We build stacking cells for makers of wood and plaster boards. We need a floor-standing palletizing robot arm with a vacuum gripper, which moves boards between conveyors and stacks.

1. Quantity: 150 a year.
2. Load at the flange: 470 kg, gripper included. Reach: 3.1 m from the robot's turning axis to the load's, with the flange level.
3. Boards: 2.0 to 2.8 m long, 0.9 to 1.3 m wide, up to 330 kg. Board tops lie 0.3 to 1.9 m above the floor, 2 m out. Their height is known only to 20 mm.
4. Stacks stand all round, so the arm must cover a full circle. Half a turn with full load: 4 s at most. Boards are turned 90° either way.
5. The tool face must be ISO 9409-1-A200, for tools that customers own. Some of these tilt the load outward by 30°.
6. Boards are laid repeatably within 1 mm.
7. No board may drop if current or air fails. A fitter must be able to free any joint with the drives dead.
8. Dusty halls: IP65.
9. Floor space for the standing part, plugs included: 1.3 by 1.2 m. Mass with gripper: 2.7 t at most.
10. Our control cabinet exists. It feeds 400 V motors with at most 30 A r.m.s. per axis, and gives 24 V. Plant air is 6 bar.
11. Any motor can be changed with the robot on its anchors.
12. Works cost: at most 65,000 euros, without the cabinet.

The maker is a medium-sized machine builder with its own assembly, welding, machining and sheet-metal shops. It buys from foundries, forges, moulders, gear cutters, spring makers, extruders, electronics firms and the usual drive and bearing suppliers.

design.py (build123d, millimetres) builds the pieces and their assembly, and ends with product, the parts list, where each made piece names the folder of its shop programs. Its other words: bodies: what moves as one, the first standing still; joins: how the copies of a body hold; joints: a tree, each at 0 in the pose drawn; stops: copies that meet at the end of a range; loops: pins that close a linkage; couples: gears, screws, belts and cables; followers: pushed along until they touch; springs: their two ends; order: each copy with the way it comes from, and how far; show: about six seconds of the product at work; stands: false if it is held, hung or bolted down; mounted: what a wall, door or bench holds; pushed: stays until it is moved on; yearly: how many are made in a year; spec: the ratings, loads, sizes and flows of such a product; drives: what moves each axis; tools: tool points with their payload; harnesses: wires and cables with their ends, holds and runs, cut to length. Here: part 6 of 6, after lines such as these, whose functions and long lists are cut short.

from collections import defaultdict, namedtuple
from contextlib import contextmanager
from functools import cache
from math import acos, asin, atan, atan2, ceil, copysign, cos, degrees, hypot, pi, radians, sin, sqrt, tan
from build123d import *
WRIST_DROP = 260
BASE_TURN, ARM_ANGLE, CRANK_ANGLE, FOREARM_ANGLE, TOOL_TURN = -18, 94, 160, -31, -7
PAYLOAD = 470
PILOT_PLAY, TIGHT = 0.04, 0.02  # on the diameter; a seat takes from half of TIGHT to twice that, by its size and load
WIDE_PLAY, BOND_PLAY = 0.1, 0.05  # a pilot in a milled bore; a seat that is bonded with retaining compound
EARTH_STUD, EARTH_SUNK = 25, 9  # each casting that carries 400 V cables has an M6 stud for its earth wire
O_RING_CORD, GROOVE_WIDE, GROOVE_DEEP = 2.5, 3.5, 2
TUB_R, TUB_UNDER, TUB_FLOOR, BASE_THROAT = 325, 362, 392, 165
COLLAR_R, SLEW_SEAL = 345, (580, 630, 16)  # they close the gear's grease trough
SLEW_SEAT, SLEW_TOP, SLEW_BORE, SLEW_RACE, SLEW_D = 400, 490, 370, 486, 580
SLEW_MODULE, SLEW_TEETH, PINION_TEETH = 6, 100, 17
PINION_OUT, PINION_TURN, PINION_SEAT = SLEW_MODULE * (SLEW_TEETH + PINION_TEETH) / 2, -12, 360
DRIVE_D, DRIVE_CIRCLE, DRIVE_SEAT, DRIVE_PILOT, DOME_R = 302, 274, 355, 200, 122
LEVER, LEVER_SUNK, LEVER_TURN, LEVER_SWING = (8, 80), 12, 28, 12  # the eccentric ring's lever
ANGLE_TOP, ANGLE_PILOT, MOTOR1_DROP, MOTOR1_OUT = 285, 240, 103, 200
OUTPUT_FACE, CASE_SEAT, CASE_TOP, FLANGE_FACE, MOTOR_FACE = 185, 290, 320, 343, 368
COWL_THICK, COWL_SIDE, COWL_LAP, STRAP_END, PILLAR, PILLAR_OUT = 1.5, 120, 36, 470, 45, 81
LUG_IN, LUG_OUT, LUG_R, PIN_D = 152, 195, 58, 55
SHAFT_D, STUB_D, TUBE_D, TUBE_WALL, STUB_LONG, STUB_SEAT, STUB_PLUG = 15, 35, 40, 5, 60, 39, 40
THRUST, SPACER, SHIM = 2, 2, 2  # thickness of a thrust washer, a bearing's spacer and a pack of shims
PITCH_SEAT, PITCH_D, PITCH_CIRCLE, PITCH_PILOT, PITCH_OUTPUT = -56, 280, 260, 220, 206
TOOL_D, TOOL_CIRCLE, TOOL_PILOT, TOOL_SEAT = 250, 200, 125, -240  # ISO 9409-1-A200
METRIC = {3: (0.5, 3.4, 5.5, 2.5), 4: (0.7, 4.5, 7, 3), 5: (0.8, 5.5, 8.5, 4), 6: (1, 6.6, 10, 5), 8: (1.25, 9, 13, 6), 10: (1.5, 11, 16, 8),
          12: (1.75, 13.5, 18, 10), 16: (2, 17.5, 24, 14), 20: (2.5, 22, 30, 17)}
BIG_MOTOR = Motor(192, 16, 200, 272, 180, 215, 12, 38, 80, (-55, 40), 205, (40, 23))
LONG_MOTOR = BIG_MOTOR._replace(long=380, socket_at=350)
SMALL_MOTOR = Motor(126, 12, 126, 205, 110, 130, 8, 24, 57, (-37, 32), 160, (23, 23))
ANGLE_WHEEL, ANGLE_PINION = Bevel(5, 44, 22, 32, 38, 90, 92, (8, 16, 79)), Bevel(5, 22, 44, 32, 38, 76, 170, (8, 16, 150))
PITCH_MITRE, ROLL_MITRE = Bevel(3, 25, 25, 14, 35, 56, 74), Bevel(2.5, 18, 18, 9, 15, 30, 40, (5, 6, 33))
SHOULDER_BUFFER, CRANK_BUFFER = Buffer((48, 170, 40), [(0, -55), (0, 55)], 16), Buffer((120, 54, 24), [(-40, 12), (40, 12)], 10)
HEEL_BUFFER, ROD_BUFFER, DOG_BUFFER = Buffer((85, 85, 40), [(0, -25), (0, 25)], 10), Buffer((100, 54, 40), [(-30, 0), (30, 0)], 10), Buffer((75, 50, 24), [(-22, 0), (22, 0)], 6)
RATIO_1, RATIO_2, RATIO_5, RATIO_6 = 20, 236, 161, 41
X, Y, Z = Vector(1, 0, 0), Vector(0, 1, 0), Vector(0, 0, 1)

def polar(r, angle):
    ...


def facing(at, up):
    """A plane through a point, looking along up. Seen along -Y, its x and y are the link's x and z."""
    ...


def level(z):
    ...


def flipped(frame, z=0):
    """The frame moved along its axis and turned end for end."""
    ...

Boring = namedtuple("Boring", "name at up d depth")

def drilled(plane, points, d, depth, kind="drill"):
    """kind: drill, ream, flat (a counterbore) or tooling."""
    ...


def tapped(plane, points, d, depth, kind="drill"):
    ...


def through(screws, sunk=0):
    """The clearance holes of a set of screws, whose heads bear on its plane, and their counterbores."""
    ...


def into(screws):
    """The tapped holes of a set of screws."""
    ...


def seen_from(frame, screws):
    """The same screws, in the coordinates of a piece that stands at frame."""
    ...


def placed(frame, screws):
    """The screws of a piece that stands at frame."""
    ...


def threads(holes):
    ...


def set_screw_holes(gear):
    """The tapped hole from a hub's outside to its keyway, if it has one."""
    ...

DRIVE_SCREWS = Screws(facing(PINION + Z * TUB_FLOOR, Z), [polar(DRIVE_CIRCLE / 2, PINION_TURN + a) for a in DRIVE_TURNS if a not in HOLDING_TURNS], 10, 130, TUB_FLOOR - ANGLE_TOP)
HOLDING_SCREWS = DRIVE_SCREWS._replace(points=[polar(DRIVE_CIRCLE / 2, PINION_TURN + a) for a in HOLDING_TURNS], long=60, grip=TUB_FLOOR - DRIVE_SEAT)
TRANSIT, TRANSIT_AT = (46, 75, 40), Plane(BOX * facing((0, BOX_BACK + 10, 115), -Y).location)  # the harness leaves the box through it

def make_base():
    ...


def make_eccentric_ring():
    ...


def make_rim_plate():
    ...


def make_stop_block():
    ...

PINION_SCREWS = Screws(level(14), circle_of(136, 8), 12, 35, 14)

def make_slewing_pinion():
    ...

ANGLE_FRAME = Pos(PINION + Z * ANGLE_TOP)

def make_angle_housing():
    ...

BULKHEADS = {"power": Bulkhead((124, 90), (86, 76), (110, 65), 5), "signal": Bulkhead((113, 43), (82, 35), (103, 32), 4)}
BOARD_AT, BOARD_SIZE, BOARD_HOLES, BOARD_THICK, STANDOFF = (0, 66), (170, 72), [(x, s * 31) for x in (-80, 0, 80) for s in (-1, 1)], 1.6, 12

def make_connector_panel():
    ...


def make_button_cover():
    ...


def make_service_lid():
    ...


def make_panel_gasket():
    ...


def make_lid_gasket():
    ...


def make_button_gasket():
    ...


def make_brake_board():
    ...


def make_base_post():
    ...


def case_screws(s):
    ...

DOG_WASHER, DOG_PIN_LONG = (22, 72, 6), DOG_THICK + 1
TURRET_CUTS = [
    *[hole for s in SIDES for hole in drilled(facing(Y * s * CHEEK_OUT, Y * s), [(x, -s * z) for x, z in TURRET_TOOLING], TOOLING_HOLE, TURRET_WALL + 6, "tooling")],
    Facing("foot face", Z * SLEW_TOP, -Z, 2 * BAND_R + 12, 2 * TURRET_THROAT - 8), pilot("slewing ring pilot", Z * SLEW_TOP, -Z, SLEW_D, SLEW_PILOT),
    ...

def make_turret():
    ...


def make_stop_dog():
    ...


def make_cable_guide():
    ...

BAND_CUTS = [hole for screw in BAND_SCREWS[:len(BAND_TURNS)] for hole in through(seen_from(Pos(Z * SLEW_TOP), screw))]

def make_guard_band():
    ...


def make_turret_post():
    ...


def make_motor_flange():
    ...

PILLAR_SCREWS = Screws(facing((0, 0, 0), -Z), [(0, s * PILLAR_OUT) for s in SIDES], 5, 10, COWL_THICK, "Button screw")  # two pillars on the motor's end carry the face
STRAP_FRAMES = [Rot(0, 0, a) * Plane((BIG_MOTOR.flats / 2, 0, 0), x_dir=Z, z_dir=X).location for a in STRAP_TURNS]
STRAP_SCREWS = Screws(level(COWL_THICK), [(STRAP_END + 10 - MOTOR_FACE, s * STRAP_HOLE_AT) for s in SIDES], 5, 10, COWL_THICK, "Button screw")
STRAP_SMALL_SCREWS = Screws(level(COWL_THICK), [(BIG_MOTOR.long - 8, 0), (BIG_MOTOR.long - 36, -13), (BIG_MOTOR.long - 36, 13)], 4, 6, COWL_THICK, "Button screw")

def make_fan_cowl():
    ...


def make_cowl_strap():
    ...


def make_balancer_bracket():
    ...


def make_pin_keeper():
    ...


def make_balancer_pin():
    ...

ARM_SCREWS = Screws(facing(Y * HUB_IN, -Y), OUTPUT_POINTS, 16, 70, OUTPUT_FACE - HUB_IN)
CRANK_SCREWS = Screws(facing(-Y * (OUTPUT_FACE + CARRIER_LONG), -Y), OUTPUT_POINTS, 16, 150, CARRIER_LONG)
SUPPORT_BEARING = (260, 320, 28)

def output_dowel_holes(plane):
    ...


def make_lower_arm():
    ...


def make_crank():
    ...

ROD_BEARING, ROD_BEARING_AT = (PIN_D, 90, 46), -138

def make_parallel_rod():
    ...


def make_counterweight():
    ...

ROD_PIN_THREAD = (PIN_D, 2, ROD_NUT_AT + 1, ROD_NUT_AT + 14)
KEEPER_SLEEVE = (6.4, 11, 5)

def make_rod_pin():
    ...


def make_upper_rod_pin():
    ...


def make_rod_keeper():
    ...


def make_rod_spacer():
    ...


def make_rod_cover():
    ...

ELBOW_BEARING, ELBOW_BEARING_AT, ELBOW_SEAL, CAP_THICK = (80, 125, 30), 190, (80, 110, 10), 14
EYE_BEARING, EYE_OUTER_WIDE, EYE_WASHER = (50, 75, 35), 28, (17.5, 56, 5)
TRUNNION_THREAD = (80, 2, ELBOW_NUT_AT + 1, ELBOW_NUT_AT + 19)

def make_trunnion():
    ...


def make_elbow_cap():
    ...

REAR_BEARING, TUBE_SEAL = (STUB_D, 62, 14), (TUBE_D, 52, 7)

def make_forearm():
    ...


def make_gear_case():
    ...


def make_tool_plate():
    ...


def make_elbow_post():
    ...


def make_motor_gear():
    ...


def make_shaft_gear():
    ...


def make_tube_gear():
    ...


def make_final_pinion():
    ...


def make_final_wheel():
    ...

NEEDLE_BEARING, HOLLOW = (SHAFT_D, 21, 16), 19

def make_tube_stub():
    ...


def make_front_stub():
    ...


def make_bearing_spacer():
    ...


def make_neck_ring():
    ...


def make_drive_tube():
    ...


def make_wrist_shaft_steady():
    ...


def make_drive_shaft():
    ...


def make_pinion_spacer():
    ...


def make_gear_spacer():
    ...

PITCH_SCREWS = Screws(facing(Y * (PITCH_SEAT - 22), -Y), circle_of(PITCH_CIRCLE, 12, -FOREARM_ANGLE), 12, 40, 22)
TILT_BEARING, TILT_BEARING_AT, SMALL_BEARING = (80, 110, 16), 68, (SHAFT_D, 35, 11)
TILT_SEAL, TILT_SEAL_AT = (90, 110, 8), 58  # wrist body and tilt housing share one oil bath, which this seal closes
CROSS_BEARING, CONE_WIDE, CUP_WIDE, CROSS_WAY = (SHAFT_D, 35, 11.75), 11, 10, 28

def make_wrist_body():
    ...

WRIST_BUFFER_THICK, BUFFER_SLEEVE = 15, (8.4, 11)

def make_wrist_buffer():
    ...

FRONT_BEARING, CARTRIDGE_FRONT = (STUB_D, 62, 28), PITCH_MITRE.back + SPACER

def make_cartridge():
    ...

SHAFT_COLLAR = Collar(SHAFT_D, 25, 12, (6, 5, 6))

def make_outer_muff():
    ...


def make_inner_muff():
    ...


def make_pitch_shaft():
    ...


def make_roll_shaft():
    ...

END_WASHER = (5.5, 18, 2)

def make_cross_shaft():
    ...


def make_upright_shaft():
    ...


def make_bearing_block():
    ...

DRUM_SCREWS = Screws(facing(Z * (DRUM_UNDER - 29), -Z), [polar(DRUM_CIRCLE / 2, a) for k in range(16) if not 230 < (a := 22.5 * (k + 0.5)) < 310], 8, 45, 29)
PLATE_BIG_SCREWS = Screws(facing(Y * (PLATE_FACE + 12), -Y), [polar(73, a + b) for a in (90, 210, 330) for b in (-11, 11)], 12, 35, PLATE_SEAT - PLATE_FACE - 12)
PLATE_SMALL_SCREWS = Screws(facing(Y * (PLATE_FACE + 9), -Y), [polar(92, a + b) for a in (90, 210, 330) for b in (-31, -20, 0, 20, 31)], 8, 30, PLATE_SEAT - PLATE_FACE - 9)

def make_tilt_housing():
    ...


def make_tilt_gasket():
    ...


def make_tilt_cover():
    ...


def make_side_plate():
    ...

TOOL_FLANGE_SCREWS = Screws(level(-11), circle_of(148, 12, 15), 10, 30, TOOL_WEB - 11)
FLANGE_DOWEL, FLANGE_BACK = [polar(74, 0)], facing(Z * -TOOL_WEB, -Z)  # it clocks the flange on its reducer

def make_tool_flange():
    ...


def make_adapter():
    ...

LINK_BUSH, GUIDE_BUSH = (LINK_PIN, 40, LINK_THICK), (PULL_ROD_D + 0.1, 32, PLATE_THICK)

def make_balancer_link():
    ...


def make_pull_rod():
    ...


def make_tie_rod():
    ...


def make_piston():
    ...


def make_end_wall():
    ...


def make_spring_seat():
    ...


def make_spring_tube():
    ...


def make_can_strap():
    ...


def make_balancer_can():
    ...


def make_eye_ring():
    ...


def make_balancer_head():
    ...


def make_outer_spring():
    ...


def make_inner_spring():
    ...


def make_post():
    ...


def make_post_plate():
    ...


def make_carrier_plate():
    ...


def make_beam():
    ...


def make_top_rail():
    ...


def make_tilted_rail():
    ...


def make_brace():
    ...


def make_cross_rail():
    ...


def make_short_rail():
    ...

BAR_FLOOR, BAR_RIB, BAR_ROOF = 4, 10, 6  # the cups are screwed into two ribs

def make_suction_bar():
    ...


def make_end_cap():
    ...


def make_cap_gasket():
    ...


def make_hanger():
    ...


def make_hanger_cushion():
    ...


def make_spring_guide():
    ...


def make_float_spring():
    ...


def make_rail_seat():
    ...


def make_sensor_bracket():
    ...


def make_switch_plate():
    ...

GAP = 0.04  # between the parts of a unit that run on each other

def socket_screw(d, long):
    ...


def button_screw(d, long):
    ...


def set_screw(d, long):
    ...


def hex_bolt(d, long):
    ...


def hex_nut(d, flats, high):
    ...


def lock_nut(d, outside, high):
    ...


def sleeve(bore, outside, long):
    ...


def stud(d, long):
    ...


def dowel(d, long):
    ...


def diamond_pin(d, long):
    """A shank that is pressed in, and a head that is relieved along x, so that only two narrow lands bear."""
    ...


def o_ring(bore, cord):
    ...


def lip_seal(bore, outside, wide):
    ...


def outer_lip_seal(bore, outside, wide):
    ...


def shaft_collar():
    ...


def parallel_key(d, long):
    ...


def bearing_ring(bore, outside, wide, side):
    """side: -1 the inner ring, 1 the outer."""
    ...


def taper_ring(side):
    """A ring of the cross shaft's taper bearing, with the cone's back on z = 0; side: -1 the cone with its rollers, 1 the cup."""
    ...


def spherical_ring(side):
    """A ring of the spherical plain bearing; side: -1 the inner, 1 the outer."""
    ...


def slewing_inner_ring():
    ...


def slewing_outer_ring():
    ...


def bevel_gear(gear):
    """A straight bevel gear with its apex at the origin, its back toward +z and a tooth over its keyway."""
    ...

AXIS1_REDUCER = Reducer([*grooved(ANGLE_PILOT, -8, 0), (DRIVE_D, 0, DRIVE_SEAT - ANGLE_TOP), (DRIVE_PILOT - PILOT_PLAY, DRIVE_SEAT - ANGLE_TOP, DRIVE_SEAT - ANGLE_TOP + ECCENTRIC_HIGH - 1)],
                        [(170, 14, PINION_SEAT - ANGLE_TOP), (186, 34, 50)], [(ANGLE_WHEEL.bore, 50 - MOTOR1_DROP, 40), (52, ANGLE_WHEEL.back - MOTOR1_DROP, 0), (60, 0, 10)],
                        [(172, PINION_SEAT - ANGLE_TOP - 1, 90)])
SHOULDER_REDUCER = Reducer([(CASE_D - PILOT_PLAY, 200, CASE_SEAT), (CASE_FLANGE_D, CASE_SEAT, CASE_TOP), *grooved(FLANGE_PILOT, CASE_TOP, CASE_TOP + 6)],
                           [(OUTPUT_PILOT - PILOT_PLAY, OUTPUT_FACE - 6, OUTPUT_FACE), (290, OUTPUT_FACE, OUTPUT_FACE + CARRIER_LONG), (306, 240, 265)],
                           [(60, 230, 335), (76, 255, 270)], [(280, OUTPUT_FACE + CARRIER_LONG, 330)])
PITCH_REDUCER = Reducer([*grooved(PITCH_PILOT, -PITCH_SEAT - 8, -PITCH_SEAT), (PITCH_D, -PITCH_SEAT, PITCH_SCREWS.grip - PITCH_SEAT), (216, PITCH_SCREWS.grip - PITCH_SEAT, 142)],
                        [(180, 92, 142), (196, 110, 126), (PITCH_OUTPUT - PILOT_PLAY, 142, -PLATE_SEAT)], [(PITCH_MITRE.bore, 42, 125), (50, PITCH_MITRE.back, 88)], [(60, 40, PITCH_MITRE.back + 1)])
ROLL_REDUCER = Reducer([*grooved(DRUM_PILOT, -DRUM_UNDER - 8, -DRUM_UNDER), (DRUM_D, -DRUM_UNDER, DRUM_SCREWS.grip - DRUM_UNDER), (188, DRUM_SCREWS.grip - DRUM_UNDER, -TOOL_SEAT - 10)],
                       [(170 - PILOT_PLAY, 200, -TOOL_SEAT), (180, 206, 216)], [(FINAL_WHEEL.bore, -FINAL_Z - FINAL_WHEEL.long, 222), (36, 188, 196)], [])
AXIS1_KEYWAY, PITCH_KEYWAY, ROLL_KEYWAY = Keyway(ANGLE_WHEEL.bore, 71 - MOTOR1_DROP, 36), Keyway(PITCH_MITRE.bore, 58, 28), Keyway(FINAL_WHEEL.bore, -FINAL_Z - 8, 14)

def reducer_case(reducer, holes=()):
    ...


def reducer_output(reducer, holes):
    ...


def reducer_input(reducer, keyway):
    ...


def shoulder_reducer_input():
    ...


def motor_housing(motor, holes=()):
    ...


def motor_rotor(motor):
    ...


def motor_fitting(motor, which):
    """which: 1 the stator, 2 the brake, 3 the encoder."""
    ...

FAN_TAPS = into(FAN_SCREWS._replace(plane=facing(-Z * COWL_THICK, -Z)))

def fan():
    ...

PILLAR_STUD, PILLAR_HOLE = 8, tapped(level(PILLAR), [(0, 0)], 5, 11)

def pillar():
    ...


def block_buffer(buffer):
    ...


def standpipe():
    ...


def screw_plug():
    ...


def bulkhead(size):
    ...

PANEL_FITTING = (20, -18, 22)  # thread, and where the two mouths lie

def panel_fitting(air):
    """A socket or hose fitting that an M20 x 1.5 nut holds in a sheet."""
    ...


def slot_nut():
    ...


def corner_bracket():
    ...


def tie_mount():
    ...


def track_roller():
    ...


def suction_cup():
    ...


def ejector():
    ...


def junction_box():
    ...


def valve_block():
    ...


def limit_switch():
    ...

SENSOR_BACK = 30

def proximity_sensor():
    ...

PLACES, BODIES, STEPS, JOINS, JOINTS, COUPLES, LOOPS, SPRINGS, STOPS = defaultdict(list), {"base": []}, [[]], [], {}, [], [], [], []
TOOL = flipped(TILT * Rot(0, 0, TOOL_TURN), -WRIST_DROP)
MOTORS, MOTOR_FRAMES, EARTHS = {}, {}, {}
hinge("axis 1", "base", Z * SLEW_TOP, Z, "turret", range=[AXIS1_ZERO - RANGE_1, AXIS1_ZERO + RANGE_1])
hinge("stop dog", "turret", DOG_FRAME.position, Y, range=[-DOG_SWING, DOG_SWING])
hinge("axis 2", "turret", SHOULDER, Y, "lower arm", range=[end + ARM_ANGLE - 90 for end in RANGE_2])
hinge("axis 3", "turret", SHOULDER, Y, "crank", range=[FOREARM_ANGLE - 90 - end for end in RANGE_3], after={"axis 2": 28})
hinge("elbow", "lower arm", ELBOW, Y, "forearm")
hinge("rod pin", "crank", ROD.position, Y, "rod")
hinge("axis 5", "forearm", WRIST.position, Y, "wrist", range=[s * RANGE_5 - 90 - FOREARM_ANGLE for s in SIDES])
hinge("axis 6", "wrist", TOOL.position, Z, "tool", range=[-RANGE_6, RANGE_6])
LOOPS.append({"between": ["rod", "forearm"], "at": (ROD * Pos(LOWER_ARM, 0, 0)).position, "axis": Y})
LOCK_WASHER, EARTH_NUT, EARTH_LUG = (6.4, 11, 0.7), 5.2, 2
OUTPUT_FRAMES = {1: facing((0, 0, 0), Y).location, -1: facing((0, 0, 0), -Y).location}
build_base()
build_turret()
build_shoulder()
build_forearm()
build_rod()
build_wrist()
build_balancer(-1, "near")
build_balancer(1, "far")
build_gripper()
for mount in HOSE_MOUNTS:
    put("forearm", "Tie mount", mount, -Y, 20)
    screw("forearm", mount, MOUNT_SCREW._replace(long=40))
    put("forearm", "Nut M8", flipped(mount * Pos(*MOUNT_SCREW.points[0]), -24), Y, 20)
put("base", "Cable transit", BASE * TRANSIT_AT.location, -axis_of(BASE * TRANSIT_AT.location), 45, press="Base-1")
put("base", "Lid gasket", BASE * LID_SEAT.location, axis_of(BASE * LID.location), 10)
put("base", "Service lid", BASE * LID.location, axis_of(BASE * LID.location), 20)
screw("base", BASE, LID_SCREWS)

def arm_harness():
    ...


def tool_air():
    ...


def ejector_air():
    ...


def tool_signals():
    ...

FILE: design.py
# ---------------------------------------------------------------- the pieces: what each is made of, or what is bought

WHITE, BLACK, RED, BLUE = "#f1f0ea paint", "#1b1b1d paint", "#a3191f paint", "#1f8fe0"

MADE = [
    ("ductile iron", WHITE, ["Base", "Angle housing", "Turret", "Motor flange", "Lower arm", "Crank", "Parallel rod", "Forearm", "Wrist body", "Tilt housing", "Side plate", "Balancer link", "Balancer head"]),
    ("cast steel", WHITE, ["Stop block", "Counterweight"]),
    ("mild steel S235", WHITE, ["Connector panel", "Button cover", "Service lid", "Guard band", "Pin keeper", "Rod keeper", "Tilt cover", "Balancer can", "Can strap", "Eye ring"]),
    ("structural steel S355", WHITE, ["End wall", "Stop dog"]),
    ("acetal (POM)", "white plastic", ["Spring tube"]),
    ("steel C45", WHITE, ["Elbow cap", "Rod cover"]),
    ("alloy steel 42CrMo4", WHITE, ["Balancer bracket", "Trunnion", "Rod pin", "Upper rod pin"]),
    ("aluminium 6061-T6", WHITE, ["Gear case"]),
    ("mild steel S235", "zinc steel", ["Base post", "Turret post", "Tool plate", "Piston", "Sensor bracket", "Switch plate"]),
    ("steel DC01", BLACK, ["Fan cowl", "Cowl strap", "Rim plate"]),
    ("mild steel S235", BLACK, ["Elbow post", "Cable guide"]),
    ("case-hardening steel 16MnCr5", "steel", ["Slewing pinion", "Motor gear", "Shaft gear", "Tube gear", "Final pinion", "Final wheel"]),
    ("alloy steel 42CrMo4", "steel", ["Balancer pin", "Cross shaft", "Upright shaft", "Pitch shaft", "Tube stub", "Front stub", "Outer muff", "Inner muff", "Drive shaft", "Roll shaft"]),
    ("steel C45", "steel", ["Rod spacer", "Cartridge", "Bearing block", "Pull rod", "Tie rod", "Eccentric ring", "Pinion spacer", "Gear spacer", "Neck ring", "Wrist shaft steady", "Bearing spacer", "Spring seat"]),
    ("structural steel S355", "steel", ["Drive tube"]),
    ("alloy steel 42CrMo4", "blackened steel", ["Tool flange"]),
    ("structural steel S355", BLACK, ["Adapter", "Post", "Post plate"]),
    ("spring steel", BLACK, ["Outer spring", "Inner spring"]),
    ("spring steel", "steel", ["Float spring"]),
    ("rubber NBR", "black rubber", ["Wrist buffer", "Hanger cushion", "Cap gasket", "Tilt gasket", "Panel gasket", "Lid gasket", "Button gasket"]),
    ("aluminium 6063-T6", "aluminium", ["Beam", "Top rail", "Tilted rail", "Brace", "Cross rail", "Short rail", "Suction bar"]),
    ("aluminium 6061-T6", "aluminium", ["Carrier plate", "Spring guide"]),
    ("aluminium 5052-H32", "aluminium", ["Rail seat"]),
    ("aluminium 6061-T6", RED, ["End cap"]),
    ("mild steel S235", RED, ["Hanger"]),
    ("FR4", "green", ["Brake board"]),
]
PIECES = {name: {"folder": name.lower().replace(" ", "_"), "material": material, "finish": finish} for material, finish, names in MADE for name in names}


def thread(d, pitch, start, end, male=True):
    return [{"male": male, "d": d, "pitch": pitch, "from": [0, 0, start], "to": [0, 0, end]}]


def buy(name, what, finish="steel", material="steel", **words):
    PIECES[name] = {"bought": what, "finish": finish, "material": material, **words}


def buy_unit(what, parts, **words):
    """parts: name, grams, finish and tapped holes."""
    for name, grams, finish, holes in parts:
        buy(name, what, finish, grams=grams, **({"threads": threads(holes)} if threads(holes) else {}), **words)


for piece, planned in (("Rod pin", ROD_PIN_THREAD), ("Upper rod pin", ROD_PIN_THREAD), ("Trunnion", TRUNNION_THREAD)):
    PIECES[piece]["threads"] = thread(*planned)

# Socket screws are of class 12.9. Screws go in with thread-locker, which also seals those that open into oil or vacuum.
# Liquid gasket seals the gear case on the forearm, the crank on its reducer, and the axis 1 reducer in the base.
STANDARDS = {"Screw": "ISO4762", "Button screw": "ISO7380", "Set screw": "ISO4026", "Bolt": "ISO4017", "Stud": "ROD", "Dowel": "ISO2338", "Nut": "ISO4032"}
PAINTED_OVER = [f"Screw M{size}" for size in ("8x30", "8x45", "10x35", "10x50", "10x60", "10x130", "12x35", "12x40", "12x50", "12x60", "12x75", "16x70")]
for piece in PLACES:
    kind, _, size = piece.rpartition(" ")
    if kind in STANDARDS:
        PIECES[piece] = {"bought": f"{STANDARDS[kind]} {size}", "finish": WHITE if piece in PAINTED_OVER else "zinc steel"}
    elif kind == "Key":
        buy(piece, f"DIN 6885 A parallel key {size}")
    elif kind == "Diamond pin":
        buy(piece, f"hardened and ground diamond dowel pin {size}, shank p6")
    elif kind == "O-ring":
        buy(piece, f"ORING {size}", "black rubber", "rubber FKM")
PIECES["Thin nut M20"], PIECES["Thin nut M8"] = {"bought": "ISO4035 M20x1.5"}, {"bought": "ISO4035 M8x1"}

LARGE_MOTOR_HOLES = [hole for frame in STRAP_FRAMES for screws in (STRAP_SCREWS, STRAP_SMALL_SCREWS) for hole in into(placed(frame, screws))]
LARGE_MOTOR_HOLES += tapped(level(BIG_MOTOR.long), PILLAR_SCREWS.points, 5, PILLAR_STUD + 2)
BIG_RATING = "16 kW, 45 N m and 26 A at 3400 rpm, 60 N m and 35 A at standstill, 130 N m peak"
for size, what, grams, holes in (("Long", f"{BIG_RATING}, 24 V brake 90 N m", (14000, 25000, 12000, 3600, 400), []),
                                 ("Large", f"{BIG_RATING} in a fan's air, 24 V brake 90 N m", (11000, 18000, 9000, 3600, 400), LARGE_MOTOR_HOLES),
                                 ("Small", "3.8 kW, 14 N m at 2400 rpm, 11.5 N m at 3200 rpm, 7.5 A, 40 N m peak, 24 V brake 20 N m", (3400, 5600, 2800, 1200, 250), [])):
    buy_unit(f"AC servomotor 400 V {what}, shaft seal, absolute encoder", [(f"{size} motor {part}", g, finish, holes * (part == "housing")) for part, g, finish in
                    zip(("housing", "stator", "rotor", "brake", "encoder"), grams, (BLACK, "copper", "steel", "steel", "black plastic"))])

AXIS1_CASE_HOLES = through(seen_from(ANGLE_FRAME, DRIVE_SCREWS._replace(plane=DRIVE_SCREWS.plane.offset(DRIVE_SEAT - TUB_FLOOR), grip=DRIVE_SEAT - ANGLE_TOP)))
AXIS1_CASE_HOLES += into(seen_from(ANGLE_FRAME, HOLDING_SCREWS))
AXIS1_OUTPUT_HOLES = [Boring("pilot", Z * (PINION_SEAT - ANGLE_TOP), Z, 60, 7), *into(placed(Pos(0, 0, PINION_SEAT - ANGLE_TOP), PINION_SCREWS))]
SHOULDER_CASE_HOLES = drilled(level(CASE_TOP), case_screws(1).points, METRIC[12][1], CASE_TOP - CASE_SEAT)
AXIS2_OUTPUT_HOLES, AXIS3_OUTPUT_HOLES = (holes + output_dowel_holes(facing(Z * OUTPUT_FACE, -Z))
                                          for holes in (into(seen_from(OUTPUT_FRAMES[1], ARM_SCREWS)), through(seen_from(OUTPUT_FRAMES[-1], CRANK_SCREWS))))
PITCH_CASE_HOLES = through(seen_from(OUTPUT_FRAMES[-1], PITCH_SCREWS)) + drilled(level(PITCH_SCREWS.grip - PITCH_SEAT), [polar(PITCH_CIRCLE / 2, -FOREARM_ANGLE - 15)], 8, PITCH_SCREWS.grip)
PITCH_OUTPUT_HOLES = [hole for screws in (PLATE_BIG_SCREWS, PLATE_SMALL_SCREWS) for hole in into(seen_from(OUTPUT_FRAMES[-1], screws))]
ROLL_CASE_HOLES, ROLL_OUTPUT_HOLES = through(seen_from(flipped(Location()), DRUM_SCREWS)), into(placed(Pos(0, 0, WRIST_DROP), TOOL_FLANGE_SCREWS))
ROLL_OUTPUT_HOLES += drilled(level(-TOOL_SEAT), FLANGE_DOWEL, 8, 15, "ream")
buy_unit(f"planetary gearbox {RATIO_1}:1, 1600 N m", [("Axis 1 reducer case", 21000, WHITE, AXIS1_CASE_HOLES), ("Axis 1 reducer output", 10500, "steel", AXIS1_OUTPUT_HOLES), ("Axis 1 reducer input", 1000, "steel", [])])
buy_unit(f"cycloidal reducer {RATIO_2}:1, 9000 N m at 15 rpm, 12500 N m at 5 rpm, 22500 N m peak, with main bearings and seals",
         [("Shoulder reducer case", 30000, WHITE, []), ("Axis 2 reducer output", 58000, WHITE, AXIS2_OUTPUT_HOLES), ("Axis 3 reducer output", 56000, WHITE, []), ("Shoulder reducer input", 2000, "steel", [])])
buy_unit(f"cycloidal reducer {RATIO_5}:1, 2000 N m, with main bearings and seals", [("Axis 5 reducer case", 13000, WHITE, []), ("Axis 5 reducer output", 13500, "steel", PITCH_OUTPUT_HOLES), ("Axis 5 reducer input", 700, "steel", [])])
buy_unit(f"cycloidal reducer {RATIO_6}:1, 1000 N m, with main bearings and seals", [("Axis 6 reducer case", 6500, WHITE, []), ("Axis 6 reducer output", 6500, "blackened steel", ROLL_OUTPUT_HOLES), ("Axis 6 reducer input", 250, "steel", [])])
buy_unit(f"crossed roller slewing bearing {SLEW_BORE} x {SLEW_D}, sealed, {SLEW_TEETH} induction-hardened teeth of module {SLEW_MODULE}", [("Slewing inner ring", 33000, "steel", []), ("Slewing outer ring", 56000, "steel", [])])
BEARINGS = {"Support bearing": ("sealed ball bearing 61852-2RS C3, greased for life", SUPPORT_BEARING), "Elbow bearing": ("sealed taper roller bearing JK0S080", ELBOW_BEARING), "Rod bearing": ("sealed cylindrical roller bearing SL04 5011-PP", ROD_BEARING),
            "Tilt bearing": ("ball bearing 61916 C3", TILT_BEARING), "Front bearing": ("angular contact ball bearing pair 7007", FRONT_BEARING), "Rear bearing": ("sealed ball bearing 6007", REAR_BEARING),
            "Cross bearing": ("taper roller bearing 30202", CROSS_BEARING), "Eye bearing": ("maintenance-free spherical plain bearing GE50", EYE_BEARING), "Bearing 6202": ("ball bearing 6202", SMALL_BEARING)}
for piece, (what, size) in BEARINGS.items():
    for ring in ("inner", "outer"):
        buy(f"{piece} {ring} ring", f"{what}, {' x '.join(map(str, size))}")
for piece, gear in (("Angle wheel", ANGLE_WHEEL), ("Angle pinion", ANGLE_PINION), ("Pitch mitre gear", PITCH_MITRE), ("Roll mitre gear", ROLL_MITRE)):
    buy(piece, f"hardened bevel gear, module {gear.module}, {gear.teeth} teeth", **({"threads": threads(set_screw_holes(gear))} if gear.screw else {}))
buy("Needle bearing", "needle roller bearing HK1516-2RS, sealed on both sides and greased for life")
buy("Shim pack", f"shim rings DIN 988 15 x 21, picked to suit, {SHIM} thick in all")
buy("Shaft collar", "shaft collar DIN 705 A 15", threads=threads(set_screw_holes(SHAFT_COLLAR)))
buy("End washer", "washer DIN 440 R 5.5", "zinc steel")
buy("Eye washer", "washer DIN 440 R 17.5", "zinc steel")
buy("Keeper sleeve", "steel spacer sleeve 6.4 x 11 x 5", WHITE)
buy("Dog washer", "washer DIN 440 R 22", "zinc steel")
for piece, buffer, grams in (("Shoulder buffer", SHOULDER_BUFFER, 650), ("Crank buffer", CRANK_BUFFER, 330), ("Heel buffer", HEEL_BUFFER, 580), ("Rod buffer", ROD_BUFFER, 430), ("Dog buffer", DOG_BUFFER, 220)):
    buy(piece, f"polyurethane block buffer {' x '.join(map(str, buffer.size))} with steel insert", "black rubber", "rubber NBR", grams=grams)
buy("Filler pipe", "oil filler standpipe M10 with breather cap", WHITE, threads=thread(10, METRIC[10][0], 0, -10))
buy("Cable transit", "split expanding EMC cable transit 75, IP66, with a module for each cable, which grips its screen", "black rubber", "rubber NBR")
buy("Slewing seal", "slewing ring seal 580 x 630 x 16 with outer lip, for bonding", "black rubber", "rubber NBR")
buy("Tilt seal", "radial shaft seal 90 x 110 x 8", "black rubber", "rubber FKM")
buy("Thrust washer", "bronze thrust washer 15 x 28 x 2", "bronze", "phosphor bronze")
buy("Earth lock washer", "toothed lock washer DIN 6797 A 6.4", "zinc steel")
buy("Buffer sleeve", "steel spacer sleeve 8.4 x 11 x 15", "zinc steel")
buy("Link bush", "self-lubricating bronze bush 32 x 40 x 28", "bronze", "phosphor bronze")
buy("Guide bush", "self-lubricating bronze bush 25 x 32 x 20", "bronze", "phosphor bronze")
buy("Elbow seal", "radial shaft seal 80 x 110 x 10", "black rubber", "rubber NBR")
buy("Tube seal", "radial shaft seal 40 x 52 x 7", "black rubber", "rubber FKM")
buy("Lock nut KM11", "self-locking shaft nut KM11, M55 x 2", threads=thread(*ROD_PIN_THREAD[:2], 0, 11, False))
buy("Lock nut KM16", "self-locking shaft nut KM16, M80 x 2", WHITE, threads=thread(*TRUNNION_THREAD[:2], 0, 15, False))
buy("Oil plug", "screw plug M10 with bonded seal", threads=thread(10, METRIC[10][0], 0, -10))
buy("Fan", "sealed fan 24 V 6 W, 120 x 25, IP65, with a short moulded lead and a sealed M8 plug", "black plastic", "PBT-GF30", grams=240, threads=threads(FAN_TAPS))
buy("Pillar", f"hexagon pillar M5 x {PILLAR}, male and female", "zinc steel", threads=thread(5, METRIC[5][0], 0, -PILLAR_STUD) + threads(PILLAR_HOLE))
buy("Spacer", "brass spacer M3 x 12, tapped through", "brass", "brass", threads=thread(3, METRIC[3][0], 0, STANDOFF, False))
buy("Power socket", "heavy-duty supply inlet socket 32B, IP65, with its gasket and eight modules: six of 3 x 40 A, one of 8 x 16 A, one of 12 x 10 A", "grey paint", "aluminium", grams=400)
buy("Bulkhead socket", "heavy-duty supply inlet socket 16B, IP65, with its gasket and modular inserts", "grey paint", "aluminium", grams=180)
buy("Tool socket", "M17 panel socket IP67, 12 pins", "nickel", "brass", threads=thread(PANEL_FITTING[0], 1.5, 0, PANEL_FITTING[1]))
buy("Air fitting", "bulkhead push-in fitting for 12 mm hose", "brass", "brass", threads=thread(PANEL_FITTING[0], 1.5, 0, PANEL_FITTING[1]))
buy("Slot nut", "T-slot nut M8, slot 10", "zinc steel", threads=thread(8, METRIC[8][0], -1, -10, False))
buy("Tie mount", "cable tie mount for an M8 screw", "black plastic", "PA6")
buy("Corner bracket", "die-cast corner bracket 45", "#8d8e8c paint", "aluminium A380")
buy("Track roller M8x11", "sealed track roller 35 x 11 on an M8 stud", threads=thread(8, METRIC[8][0], 0, -11))
buy("Suction cup", "bellows suction cup 62 with self-closing valve, M10 nipple", "#1c8a55 rubber", "rubber NBR", grams=38, threads=thread(10, METRIC[10][0], 0, -BAR_RIB))
buy("Ejector", "compact vacuum ejector, 6 bar, 24 V, with normally open suction valve, blow-off valve, non-return valve, vacuum switch and silencer", "black plastic", "aluminium", grams=380)
buy("Junction box", "junction box IP65 with nine sockets", "#b9bbba plastic", "PC", grams=420)
buy("Valve block", "normally open solenoid valve 24 V 2 W on a three-outlet manifold", f"{BLUE} plastic", "aluminium", grams=320)
buy("Limit switch", "limit switch 24 V with roller lever and M12 socket", "#2c3a66 paint", "zinc", grams=210)
buy("Proximity sensor", "inductive sensor M8, 24 V", "nickel", "brass", grams=18, threads=thread(8, 1, -24, SENSOR_BACK - 8))


def copies(name, shape):
    return [place * shape for place in PLACES[name]]


if __name__ == "__main__":
    assembly = Compound(children=[
        *copies("Base", make_base()),  # Base
        *copies("Slewing pinion", make_slewing_pinion()),  # Slewing pinion
        *copies("Angle housing", make_angle_housing()),  # Angle housing
        *copies("Base post", make_base_post()),  # Base post
        *copies("Connector panel", make_connector_panel()),  # Connector panel
        *copies("Brake board", make_brake_board()),  # Brake board
        *copies("Button cover", make_button_cover()),  # Button cover
        *copies("Guard band", make_guard_band()),  # Guard band
        *copies("Stop block", make_stop_block()),  # Stop block
        *copies("Turret post", make_turret_post()),  # Turret post
        *copies("Lower arm", make_lower_arm()),  # Lower arm
        *copies("Crank", make_crank()),  # Crank
        *copies("Motor flange", make_motor_flange()),  # Motor flange
        *copies("Fan cowl", make_fan_cowl()),  # Fan cowl
        *copies("Trunnion", make_trunnion()),  # Trunnion
        *copies("Elbow cap", make_elbow_cap()),  # Elbow cap
        *copies("Parallel rod", make_parallel_rod()),  # Parallel rod
        *copies("Counterweight", make_counterweight()),  # Counterweight
        *copies("Rod cover", make_rod_cover()),  # Rod cover
        *copies("Rod spacer", make_rod_spacer()),  # Rod spacer
        *copies("Rod pin", make_rod_pin()),  # Rod pin
        *copies("Wrist body", make_wrist_body()),  # Wrist body
        *copies("Cross shaft", make_cross_shaft()),  # Cross shaft
        *copies("Drive tube", make_drive_tube()),  # Drive tube
        *copies("Wrist shaft steady", make_wrist_shaft_steady()),  # Wrist shaft steady
        *copies("Tube stub", make_tube_stub()),  # Tube stub
        *copies("Front stub", make_front_stub()),  # Front stub
        *copies("Neck ring", make_neck_ring()),  # Neck ring
        *copies("Bearing spacer", make_bearing_spacer()),  # Bearing spacer
        *copies("Cartridge", make_cartridge()),  # Cartridge
        *copies("Drive shaft", make_drive_shaft()),  # Drive shaft
        *copies("Tilt housing", make_tilt_housing()),  # Tilt housing
        *copies("Side plate", make_side_plate()),  # Side plate
        *copies("Upright shaft", make_upright_shaft()),  # Upright shaft
        *copies("Bearing block", make_bearing_block()),  # Bearing block
        *copies("Final pinion", make_final_pinion()),  # Final pinion
        *copies("Final wheel", make_final_wheel()),  # Final wheel
        *copies("Tilt gasket", make_tilt_gasket()),  # Tilt gasket
        *copies("Tilt cover", make_tilt_cover()),  # Tilt cover
        *copies("Tool flange", make_tool_flange()),  # Tool flange
        *copies("Wrist buffer", make_wrist_buffer()),  # Wrist buffer
        *copies("Tube gear", make_tube_gear()),  # Tube gear
        *copies("Shaft gear", make_shaft_gear()),  # Shaft gear
        *copies("Gear case", make_gear_case()),  # Gear case
        *copies("Motor gear", make_motor_gear()),  # Motor gear
        *copies("Tool plate", make_tool_plate()),  # Tool plate
        *copies("Elbow post", make_elbow_post()),  # Elbow post
        *copies("Balancer can", make_balancer_can()),  # Balancer can
        *copies("Balancer head", make_balancer_head()),  # Balancer head
        *copies("Balancer link", make_balancer_link()),  # Balancer link
        *copies("Pull rod", make_pull_rod()),  # Pull rod
        *copies("End wall", make_end_wall()),  # End wall
        *copies("Spring tube", make_spring_tube()),  # Spring tube
        *copies("Spring seat", make_spring_seat()),  # Spring seat
        *copies("Inner spring", make_inner_spring()),  # Inner spring
        *copies("Outer spring", make_outer_spring()),  # Outer spring
        *copies("Piston", make_piston()),  # Piston
        *copies("Balancer pin", make_balancer_pin()),  # Balancer pin
        *copies("Balancer bracket", make_balancer_bracket()),  # Balancer bracket
        *copies("Pin keeper", make_pin_keeper()),  # Pin keeper
        *copies("Adapter", make_adapter()),  # Adapter
        *copies("Post", make_post()),  # Post
        *copies("Post plate", make_post_plate()),  # Post plate
        *copies("Carrier plate", make_carrier_plate()),  # Carrier plate
        *copies("Beam", make_beam()),  # Beam
        *copies("Top rail", make_top_rail()),  # Top rail
        *copies("Hanger", make_hanger()),  # Hanger
        *copies("Hanger cushion", make_hanger_cushion()),  # Hanger cushion
        *copies("Spring guide", make_spring_guide()),  # Spring guide
        *copies("Float spring", make_float_spring()),  # Float spring
        *copies("Suction bar", make_suction_bar()),  # Suction bar
        *copies("Cap gasket", make_cap_gasket()),  # Cap gasket
        *copies("End cap", make_end_cap()),  # End cap
        *copies("Cross rail", make_cross_rail()),  # Cross rail
        *copies("Short rail", make_short_rail()),  # Short rail
        *copies("Switch plate", make_switch_plate()),  # Switch plate
        *copies("Tilted rail", make_tilted_rail()),  # Tilted rail
        *copies("Brace", make_brace()),  # Brace
        *copies("Rail seat", make_rail_seat()),  # Rail seat
        *copies("Sensor bracket", make_sensor_bracket()),  # Sensor bracket
        *copies("Service lid", make_service_lid()),  # Service lid
        *copies("Eccentric ring", make_eccentric_ring()),  # Eccentric ring
        *copies("Rim plate", make_rim_plate()),  # Rim plate
        *copies("Panel gasket", make_panel_gasket()),  # Panel gasket
        *copies("Lid gasket", make_lid_gasket()),  # Lid gasket
        *copies("Button gasket", make_button_gasket()),  # Button gasket
        *copies("Stop dog", make_stop_dog()),  # Stop dog
        *copies("Cable guide", make_cable_guide()),  # Cable guide
        *copies("Cowl strap", make_cowl_strap()),  # Cowl strap
        *copies("Upper rod pin", make_upper_rod_pin()),  # Upper rod pin
        *copies("Rod keeper", make_rod_keeper()),  # Rod keeper
        *copies("Pinion spacer", make_pinion_spacer()),  # Pinion spacer
        *copies("Gear spacer", make_gear_spacer()),  # Gear spacer
        *copies("Pitch shaft", make_pitch_shaft()),  # Pitch shaft
        *copies("Roll shaft", make_roll_shaft()),  # Roll shaft
        *copies("Outer muff", make_outer_muff()),  # Outer muff
        *copies("Inner muff", make_inner_muff()),  # Inner muff
        *copies("Tie rod", make_tie_rod()),  # Tie rod
        *copies("Can strap", make_can_strap()),  # Can strap
        *copies("Eye ring", make_eye_ring()),  # Eye ring
        *copies("Forearm", make_forearm()),  # Forearm
        *copies("Turret", make_turret()),  # Turret
        *copies("Axis 1 reducer case", reducer_case(AXIS1_REDUCER, AXIS1_CASE_HOLES)),  # Axis 1 reducer case
        *copies("Axis 1 reducer output", reducer_output(AXIS1_REDUCER, AXIS1_OUTPUT_HOLES)),  # Axis 1 reducer output
        *copies("Axis 1 reducer input", reducer_input(AXIS1_REDUCER, AXIS1_KEYWAY)),  # Axis 1 reducer input
        *copies("Angle wheel", bevel_gear(ANGLE_WHEEL)),  # Angle wheel
        *copies("Oil plug", screw_plug()),  # Oil plug
        *copies("Long motor housing", motor_housing(LONG_MOTOR)),  # Long motor housing
        *copies("Long motor stator", motor_fitting(LONG_MOTOR, 1)),  # Long motor stator
        *copies("Long motor brake", motor_fitting(LONG_MOTOR, 2)),  # Long motor brake
        *copies("Long motor encoder", motor_fitting(LONG_MOTOR, 3)),  # Long motor encoder
        *copies("Long motor rotor", motor_rotor(LONG_MOTOR)),  # Long motor rotor
        *copies("Angle pinion", bevel_gear(ANGLE_PINION)),  # Angle pinion
        *copies("Power socket", bulkhead(BULKHEADS["power"])),  # Power socket
        *copies("Bulkhead socket", bulkhead(BULKHEADS["signal"])),  # Bulkhead socket
        *copies("Tool socket", panel_fitting(air=False)),  # Tool socket
        *copies("Thin nut M20", hex_nut(20, 30, 10)),  # Thin nut M20
        *copies("Air fitting", panel_fitting(air=True)),  # Air fitting
        *copies("Earth lock washer", sleeve(*LOCK_WASHER)),  # Earth lock washer
        *copies("Nut M6", hex_nut(6, 10, EARTH_NUT)),  # Nut M6
        *copies("Spacer", sleeve(3, 6, STANDOFF)),  # Spacer
        *copies("Slewing inner ring", slewing_inner_ring()),  # Slewing inner ring
        *copies("Slewing outer ring", slewing_outer_ring()),  # Slewing outer ring
        *copies("Shoulder buffer", block_buffer(SHOULDER_BUFFER)),  # Shoulder buffer
        *copies("Crank buffer", block_buffer(CRANK_BUFFER)),  # Crank buffer
        *copies("Heel buffer", block_buffer(HEEL_BUFFER)),  # Heel buffer
        *copies("Rod buffer", block_buffer(ROD_BUFFER)),  # Rod buffer
        *copies("Dog buffer", block_buffer(DOG_BUFFER)),  # Dog buffer
        *copies("Support bearing inner ring", bearing_ring(*SUPPORT_BEARING, -1)),  # Support bearing inner ring
        *copies("Support bearing outer ring", bearing_ring(*SUPPORT_BEARING, 1)),  # Support bearing outer ring
        *copies("Shoulder reducer case", reducer_case(SHOULDER_REDUCER, SHOULDER_CASE_HOLES)),  # Shoulder reducer case
        *copies("Axis 2 reducer output", reducer_output(SHOULDER_REDUCER, AXIS2_OUTPUT_HOLES)),  # Axis 2 reducer output
        *copies("Shoulder reducer input", shoulder_reducer_input()),  # Shoulder reducer input
        *copies("Large motor housing", motor_housing(BIG_MOTOR, LARGE_MOTOR_HOLES)),  # Large motor housing
        *copies("Large motor stator", motor_fitting(BIG_MOTOR, 1)),  # Large motor stator
        *copies("Large motor brake", motor_fitting(BIG_MOTOR, 2)),  # Large motor brake
        *copies("Large motor encoder", motor_fitting(BIG_MOTOR, 3)),  # Large motor encoder
        *copies("Large motor rotor", motor_rotor(BIG_MOTOR)),  # Large motor rotor
        *copies("Fan", fan()),  # Fan
        *copies("Pillar", pillar()),  # Pillar
        *copies("Axis 3 reducer output", reducer_output(SHOULDER_REDUCER, AXIS3_OUTPUT_HOLES)),  # Axis 3 reducer output
        *copies("Elbow seal", lip_seal(*ELBOW_SEAL)),  # Elbow seal
        *copies("Elbow bearing inner ring", bearing_ring(*ELBOW_BEARING, -1)),  # Elbow bearing inner ring
        *copies("Elbow bearing outer ring", bearing_ring(*ELBOW_BEARING, 1)),  # Elbow bearing outer ring
        *copies("Lock nut KM16", lock_nut(TRUNNION_THREAD[0], 105, 15)),  # Lock nut KM16
        *copies("Rod bearing inner ring", bearing_ring(*ROD_BEARING, -1)),  # Rod bearing inner ring
        *copies("Rod bearing outer ring", bearing_ring(*ROD_BEARING, 1)),  # Rod bearing outer ring
        *copies("Lock nut KM11", lock_nut(PIN_D, 75, 11)),  # Lock nut KM11
        *copies("Roll mitre gear", bevel_gear(ROLL_MITRE)),  # Roll mitre gear
        *copies("Bearing 6202 inner ring", bearing_ring(*SMALL_BEARING, -1)),  # Bearing 6202 inner ring
        *copies("Bearing 6202 outer ring", bearing_ring(*SMALL_BEARING, 1)),  # Bearing 6202 outer ring
        *copies("Needle bearing", sleeve(SHAFT_D + GAP, NEEDLE_BEARING[1] + 2 * TIGHT, NEEDLE_BEARING[2])),  # Needle bearing
        *copies("Tube seal", lip_seal(*TUBE_SEAL)),  # Tube seal
        *copies("Front bearing inner ring", bearing_ring(*FRONT_BEARING, -1)),  # Front bearing inner ring
        *copies("Front bearing outer ring", bearing_ring(*FRONT_BEARING, 1)),  # Front bearing outer ring
        *copies("Cross bearing inner ring", taper_ring(-1)),  # Cross bearing inner ring
        *copies("Cross bearing outer ring", taper_ring(1)),  # Cross bearing outer ring
        *copies("Shaft collar", shaft_collar()),  # Shaft collar
        *copies("End washer", sleeve(*END_WASHER)),  # End washer
        *copies("Shim pack", sleeve(SHAFT_D + WIDE_PLAY, 21, SHIM)),  # Shim pack
        *copies("Eye washer", sleeve(*EYE_WASHER)),  # Eye washer
        *copies("Dog washer", sleeve(*DOG_WASHER)),  # Dog washer
        *copies("Keeper sleeve", sleeve(*KEEPER_SLEEVE)),  # Keeper sleeve
        *copies("Filler pipe", standpipe()),  # Filler pipe
        *copies("Cable transit", sleeve(TRANSIT[0], TRANSIT[1] + 0.4, TRANSIT[2])),  # Cable transit
        *copies("Slewing seal", outer_lip_seal(*SLEW_SEAL)),  # Slewing seal
        *copies("Tilt seal", lip_seal(*TILT_SEAL)),  # Tilt seal
        *copies("Pitch mitre gear", bevel_gear(PITCH_MITRE)),  # Pitch mitre gear
        *copies("Thrust washer", sleeve(SHAFT_D + GAP, 28, THRUST - GAP)),  # Thrust washer
        *copies("Axis 5 reducer case", reducer_case(PITCH_REDUCER, PITCH_CASE_HOLES)),  # Axis 5 reducer case

        *copies("Axis 5 reducer output", reducer_output(PITCH_REDUCER, PITCH_OUTPUT_HOLES)),  # Axis 5 reducer output
        *copies("Axis 5 reducer input", reducer_input(PITCH_REDUCER, PITCH_KEYWAY)),  # Axis 5 reducer input
        *copies("Tilt bearing inner ring", bearing_ring(*TILT_BEARING, -1)),  # Tilt bearing inner ring
        *copies("Tilt bearing outer ring", bearing_ring(*TILT_BEARING, 1)),  # Tilt bearing outer ring
        *copies("Axis 6 reducer case", reducer_case(ROLL_REDUCER, ROLL_CASE_HOLES)),  # Axis 6 reducer case
        *copies("Axis 6 reducer output", reducer_output(ROLL_REDUCER, ROLL_OUTPUT_HOLES)),  # Axis 6 reducer output
        *copies("Axis 6 reducer input", reducer_input(ROLL_REDUCER, ROLL_KEYWAY)),  # Axis 6 reducer input
        *copies("Buffer sleeve", sleeve(*BUFFER_SLEEVE, WRIST_BUFFER_THICK)),  # Buffer sleeve
        *copies("Nut M8", hex_nut(8, 13, 6.8)),  # Nut M8
        *copies("Rear bearing inner ring", bearing_ring(*REAR_BEARING, -1)),  # Rear bearing inner ring
        *copies("Rear bearing outer ring", bearing_ring(*REAR_BEARING, 1)),  # Rear bearing outer ring
        *copies("Small motor housing", motor_housing(SMALL_MOTOR)),  # Small motor housing
        *copies("Small motor stator", motor_fitting(SMALL_MOTOR, 1)),  # Small motor stator
        *copies("Small motor brake", motor_fitting(SMALL_MOTOR, 2)),  # Small motor brake
        *copies("Small motor encoder", motor_fitting(SMALL_MOTOR, 3)),  # Small motor encoder
        *copies("Small motor rotor", motor_rotor(SMALL_MOTOR)),  # Small motor rotor
        *copies("Eye bearing inner ring", spherical_ring(-1)),  # Eye bearing inner ring
        *copies("Eye bearing outer ring", spherical_ring(1)),  # Eye bearing outer ring
        *copies("Link bush", sleeve(LINK_BUSH[0] + TIGHT, LINK_BUSH[1] + TIGHT, LINK_BUSH[2])),  # Link bush
        *copies("Guide bush", sleeve(GUIDE_BUSH[0], GUIDE_BUSH[1] + TIGHT, GUIDE_BUSH[2])),  # Guide bush
        *copies("Slot nut", slot_nut()),  # Slot nut
        *copies("Track roller M8x11", track_roller()),  # Track roller M8x11
        *copies("Tie mount", tie_mount()),  # Tie mount
        *copies("Suction cup", suction_cup()),  # Suction cup
        *copies("Ejector", ejector()),  # Ejector
        *copies("Corner bracket", corner_bracket()),  # Corner bracket
        *copies("Limit switch", limit_switch()),  # Limit switch
        *copies("Proximity sensor", proximity_sensor()),  # Proximity sensor
        *copies("Thin nut M8", hex_nut(8, 13, 4)),  # Thin nut M8
        *copies("Junction box", junction_box()),  # Junction box
        *copies("Valve block", valve_block()),  # Valve block
        *copies("Bolt M8x16", hex_bolt(8, 16)),  # Bolt M8x16
        *copies("Bolt M8x25", hex_bolt(8, 25)),  # Bolt M8x25
        *copies("Bolt M12x30", hex_bolt(12, 30)),  # Bolt M12x30
        *copies("Bolt M12x55", hex_bolt(12, 55)),  # Bolt M12x55
        *copies("Button screw M4x6", button_screw(4, 6)),  # Button screw M4x6
        *copies("Button screw M4x10", button_screw(4, 10)),  # Button screw M4x10
        *copies("Button screw M4x20", button_screw(4, 20)),  # Button screw M4x20
        *copies("Button screw M5x10", button_screw(5, 10)),  # Button screw M5x10
        *copies("Button screw M6x12", button_screw(6, 12)),  # Button screw M6x12
        *copies("Button screw M8x12", button_screw(8, 12)),  # Button screw M8x12
        *copies("Button screw M8x16", button_screw(8, 16)),  # Button screw M8x16
        *copies("Button screw M8x20", button_screw(8, 20)),  # Button screw M8x20
        *copies("Button screw M8x40", button_screw(8, 40)),  # Button screw M8x40
        *copies("Dowel 8x24", dowel(8, 24)),  # Dowel 8x24
        *copies("Dowel 8x80", dowel(*LEVER)),  # Dowel 8x80
        *copies("Dowel 10x32", dowel(10, 32)),  # Dowel 10x32
        *copies("Dowel 12x24", dowel(12, 24)),  # Dowel 12x24
        *copies("Diamond pin 8x24", diamond_pin(8, 24)),  # Diamond pin 8x24
        *copies("Diamond pin 10x32", diamond_pin(10, 32)),  # Diamond pin 10x32
        *copies("Diamond pin 16x40", diamond_pin(16, 40)),  # Diamond pin 16x40
        *copies("Key 5x5x14", parallel_key(15, 14)),  # Key 5x5x14
        *copies("Key 8x7x14", parallel_key(24, 14)),  # Key 8x7x14
        *copies("Key 8x7x32", parallel_key(24, 32)),  # Key 8x7x32
        *copies("Key 10x8x20", parallel_key(35, 20)),  # Key 10x8x20
        *copies("Key 10x8x28", parallel_key(35, 28)),  # Key 10x8x28
        *copies("Key 10x8x36", parallel_key(35, 36)),  # Key 10x8x36
        *copies("Key 10x8x40", parallel_key(35, 40)),  # Key 10x8x40
        *copies("O-ring 16x2.5", o_ring(16, O_RING_CORD)),  # O-ring 16x2.5
        *copies("O-ring 26x2.5", o_ring(26, O_RING_CORD)),  # O-ring 26x2.5
        *copies("O-ring 78x2.5", o_ring(78, O_RING_CORD)),  # O-ring 78x2.5
        *copies("O-ring 106x2.5", o_ring(106, O_RING_CORD)),  # O-ring 106x2.5
        *copies("O-ring 176x2.5", o_ring(176, O_RING_CORD)),  # O-ring 176x2.5
        *copies("O-ring 186x2.5", o_ring(186, O_RING_CORD)),  # O-ring 186x2.5
        *copies("O-ring 216x2.5", o_ring(216, O_RING_CORD)),  # O-ring 216x2.5
        *copies("O-ring 236x2.5", o_ring(236, O_RING_CORD)),  # O-ring 236x2.5
        *copies("O-ring 322x2.5", o_ring(322, O_RING_CORD)),  # O-ring 322x2.5
        *copies("Screw M3x6", socket_screw(3, 6)),  # Screw M3x6
        *copies("Screw M3x8", socket_screw(3, 8)),  # Screw M3x8
        *copies("Screw M4x8", socket_screw(4, 8)),  # Screw M4x8
        *copies("Screw M4x35", socket_screw(4, 35)),  # Screw M4x35
        *copies("Screw M5x8", socket_screw(5, 8)),  # Screw M5x8
        *copies("Screw M5x16", socket_screw(5, 16)),  # Screw M5x16
        *copies("Screw M5x40", socket_screw(5, 40)),  # Screw M5x40
        *copies("Screw M6x16", socket_screw(6, 16)),  # Screw M6x16
        *copies("Screw M6x20", socket_screw(6, 20)),  # Screw M6x20
        *copies("Screw M6x25", socket_screw(6, 25)),  # Screw M6x25
        *copies("Screw M8x16", socket_screw(8, 16)),  # Screw M8x16
        *copies("Screw M8x18", socket_screw(8, 18)),  # Screw M8x18
        *copies("Screw M8x20", socket_screw(8, 20)),  # Screw M8x20
        *copies("Screw M8x25", socket_screw(8, 25)),  # Screw M8x25
        *copies("Screw M8x30", socket_screw(8, 30)),  # Screw M8x30
        *copies("Screw M8x45", socket_screw(8, 45)),  # Screw M8x45
        *copies("Screw M8x65", socket_screw(8, 65)),  # Screw M8x65
        *copies("Screw M10x30", socket_screw(10, 30)),  # Screw M10x30
        *copies("Screw M10x35", socket_screw(10, 35)),  # Screw M10x35
        *copies("Screw M10x50", socket_screw(10, 50)),  # Screw M10x50
        *copies("Screw M10x60", socket_screw(10, 60)),  # Screw M10x60
        *copies("Screw M10x70", socket_screw(10, 70)),  # Screw M10x70
        *copies("Screw M10x130", socket_screw(10, 130)),  # Screw M10x130
        *copies("Screw M12x35", socket_screw(12, 35)),  # Screw M12x35
        *copies("Screw M12x40", socket_screw(12, 40)),  # Screw M12x40
        *copies("Screw M12x50", socket_screw(12, 50)),  # Screw M12x50
        *copies("Screw M12x60", socket_screw(12, 60)),  # Screw M12x60
        *copies("Screw M12x75", socket_screw(12, 75)),  # Screw M12x75
        *copies("Screw M16x30", socket_screw(16, 30)),  # Screw M16x30
        *copies("Screw M16x45", socket_screw(16, 45)),  # Screw M16x45
        *copies("Screw M16x60", socket_screw(16, 60)),  # Screw M16x60
        *copies("Screw M16x65", socket_screw(16, 65)),  # Screw M16x65
        *copies("Screw M16x70", socket_screw(16, 70)),  # Screw M16x70
        *copies("Screw M16x80", socket_screw(16, 80)),  # Screw M16x80
        *copies("Screw M16x90", socket_screw(16, 90)),  # Screw M16x90
        *copies("Screw M16x150", socket_screw(16, 150)),  # Screw M16x150
        *copies("Screw M20x35", socket_screw(20, 35)),  # Screw M20x35
        *copies("Set screw M5x6", set_screw(5, 6)),  # Set screw M5x6
        *copies("Set screw M6x5", set_screw(6, 5)),  # Set screw M6x5
        *copies("Set screw M6x8", set_screw(6, 8)),  # Set screw M6x8
        *copies("Set screw M8x16", set_screw(8, 16)),  # Set screw M8x16
        *copies("Stud M6x25", stud(6, EARTH_STUD)),  # Stud M6x25
        *copies("Stud M8x20", stud(8, 20)),  # Stud M8x20
        *copies("Stud M12x50", stud(12, 50)),  # Stud M12x50
        *copies("Stud M16x50", stud(16, 50)),  # Stud M16x50
    ])

# A drive's rated torque is the motor's at full speed, times the ratio, times the gearing's efficiency; or what the gearing bears at that speed, if that is less.
# The payload, of which the gripper is a part, and the links ask at most 9.4 kN m of axis 3, with the forearm about level and the flange down. That is 4 % over
# its rating at full speed; at the 5 rpm that it averages in a cycle the reducer bears 12.5 kN m, and the motor gives 10.4 within its drive's 30 A.
product = {
    "name": "Palletizing robot, 470 kg, with vacuum gripper",
    "yearly": 150,
    "pieces": PIECES,
    "bodies": BODIES,
    "joins": JOINS,
    "joints": list(JOINTS.values()),
    "loops": LOOPS,
    "couples": COUPLES,
    "springs": SPRINGS,
    "stops": STOPS,
    "followers": [{"joint": "stop dog", "between": [f"Dog buffer-{k}", "Stop block-1"], "pushed": True} for k in (1, 2)],
    "order": STEPS[0],
    # The cabinet, which is left out, holds the five drives and the stop circuit; a stop takes their torque away and lets the brakes close.
    # Motors: 400 V from one drive each, through the power socket, on 10 mm2 (axes 1 to 3, 30 A) or 1 mm2 (axes 5 and 6, 7.5 A), each with its earth.
    # The screens of the motor, brake, encoder and tool cables are earthed all round, in the transit and in their plugs' shells. Panel, base, turret, lower arm and forearm have earth studs.
    # Brakes (1 A, 0.6 A, on 0.5 mm2): each opens by its 24 V release line from the cabinet. A diode and a 33 V suppressor on the brake board let it close fast.
    # Service line, 24 V, 4.2 A, fused at 5 A on the board: live only by the cabinet's key switch, with the drives off. A button then opens one brake through a MOSFET.
    # Fans: 24 V, 0.25 A each, fused at 1 A on the board. Encoders: 5 V and a data pair each, through the signal socket.
    # Tool: 24 V, 0.8 A from the cabinet's I/O, through the two M17 sockets to the junction box; it feeds the main valve, three ejectors, two limit switches and two sensors.
    # Air: 6 bar through the two bulkhead fittings to the main valve, and from there to an ejector on each bar. Without current the ejectors suck; without air their
    # non-return valves hold the vacuum. The controller lifts only when each bar's vacuum switch has closed, and sets the load down when one opens.
    "harnesses": [arm_harness(), tool_air(), ejector_air(), tool_signals()],
    "drives": [{"joint": "axis 1", "by": MOTORS[1], "rated": 8500, "peak": 12500, "speed": 85, "brake": True},
               {"joint": "axis 2", "by": MOTORS[2], "rated": 9000, "peak": 22500, "speed": 85, "brake": True},
               {"joint": "axis 3", "by": MOTORS[3], "rated": 9000, "peak": 22500, "speed": 85, "brake": True},
               {"joint": "axis 5", "by": MOTORS[5], "rated": 1900, "peak": 4800, "speed": 90, "brake": True},
               {"joint": "axis 6", "by": MOTORS[6], "rated": 1000, "peak": 2500, "speed": 180, "brake": True, "with": "axis 5"}],
    "tools": [{"on": "Tool flange-1", "at": TOOL.position, "payload_kg": PAYLOAD}],  # the gripper counts as a part of it
    "stands": False,
    "mounted": ["Base-1"],
    "show": [{"move": {"axis 1": 15, "axis 2": 30, "axis 3": 10, "axis 5": -10}, "seconds": 1.3},
             {"move": {"float": 20}, "seconds": 0.3},
             {"move": {"axis 2": 5, "axis 3": -25, "axis 5": 25, "float": 0}, "seconds": 1.2},
             {"move": {"axis 1": -170, "axis 6": -90}, "seconds": 2.2},
             {"move": {"axis 2": 35, "axis 3": 5, "axis 5": -5}, "seconds": 1},
             {"move": {"axis 1": 0, "axis 2": 0, "axis 3": 0, "axis 5": 0, "axis 6": 0}, "seconds": 2.2}],
    "spec": {"grams": 2310000 + 95000,
             "ip": 65, "mates": [["Tool flange-1", f"PCD {TOOL_CIRCLE}"]], "loads": [{"on": "Tool flange-1", "newtons": round(9.81 * PAYLOAD), "way": -Z, "at": TOOL.position}]},
}
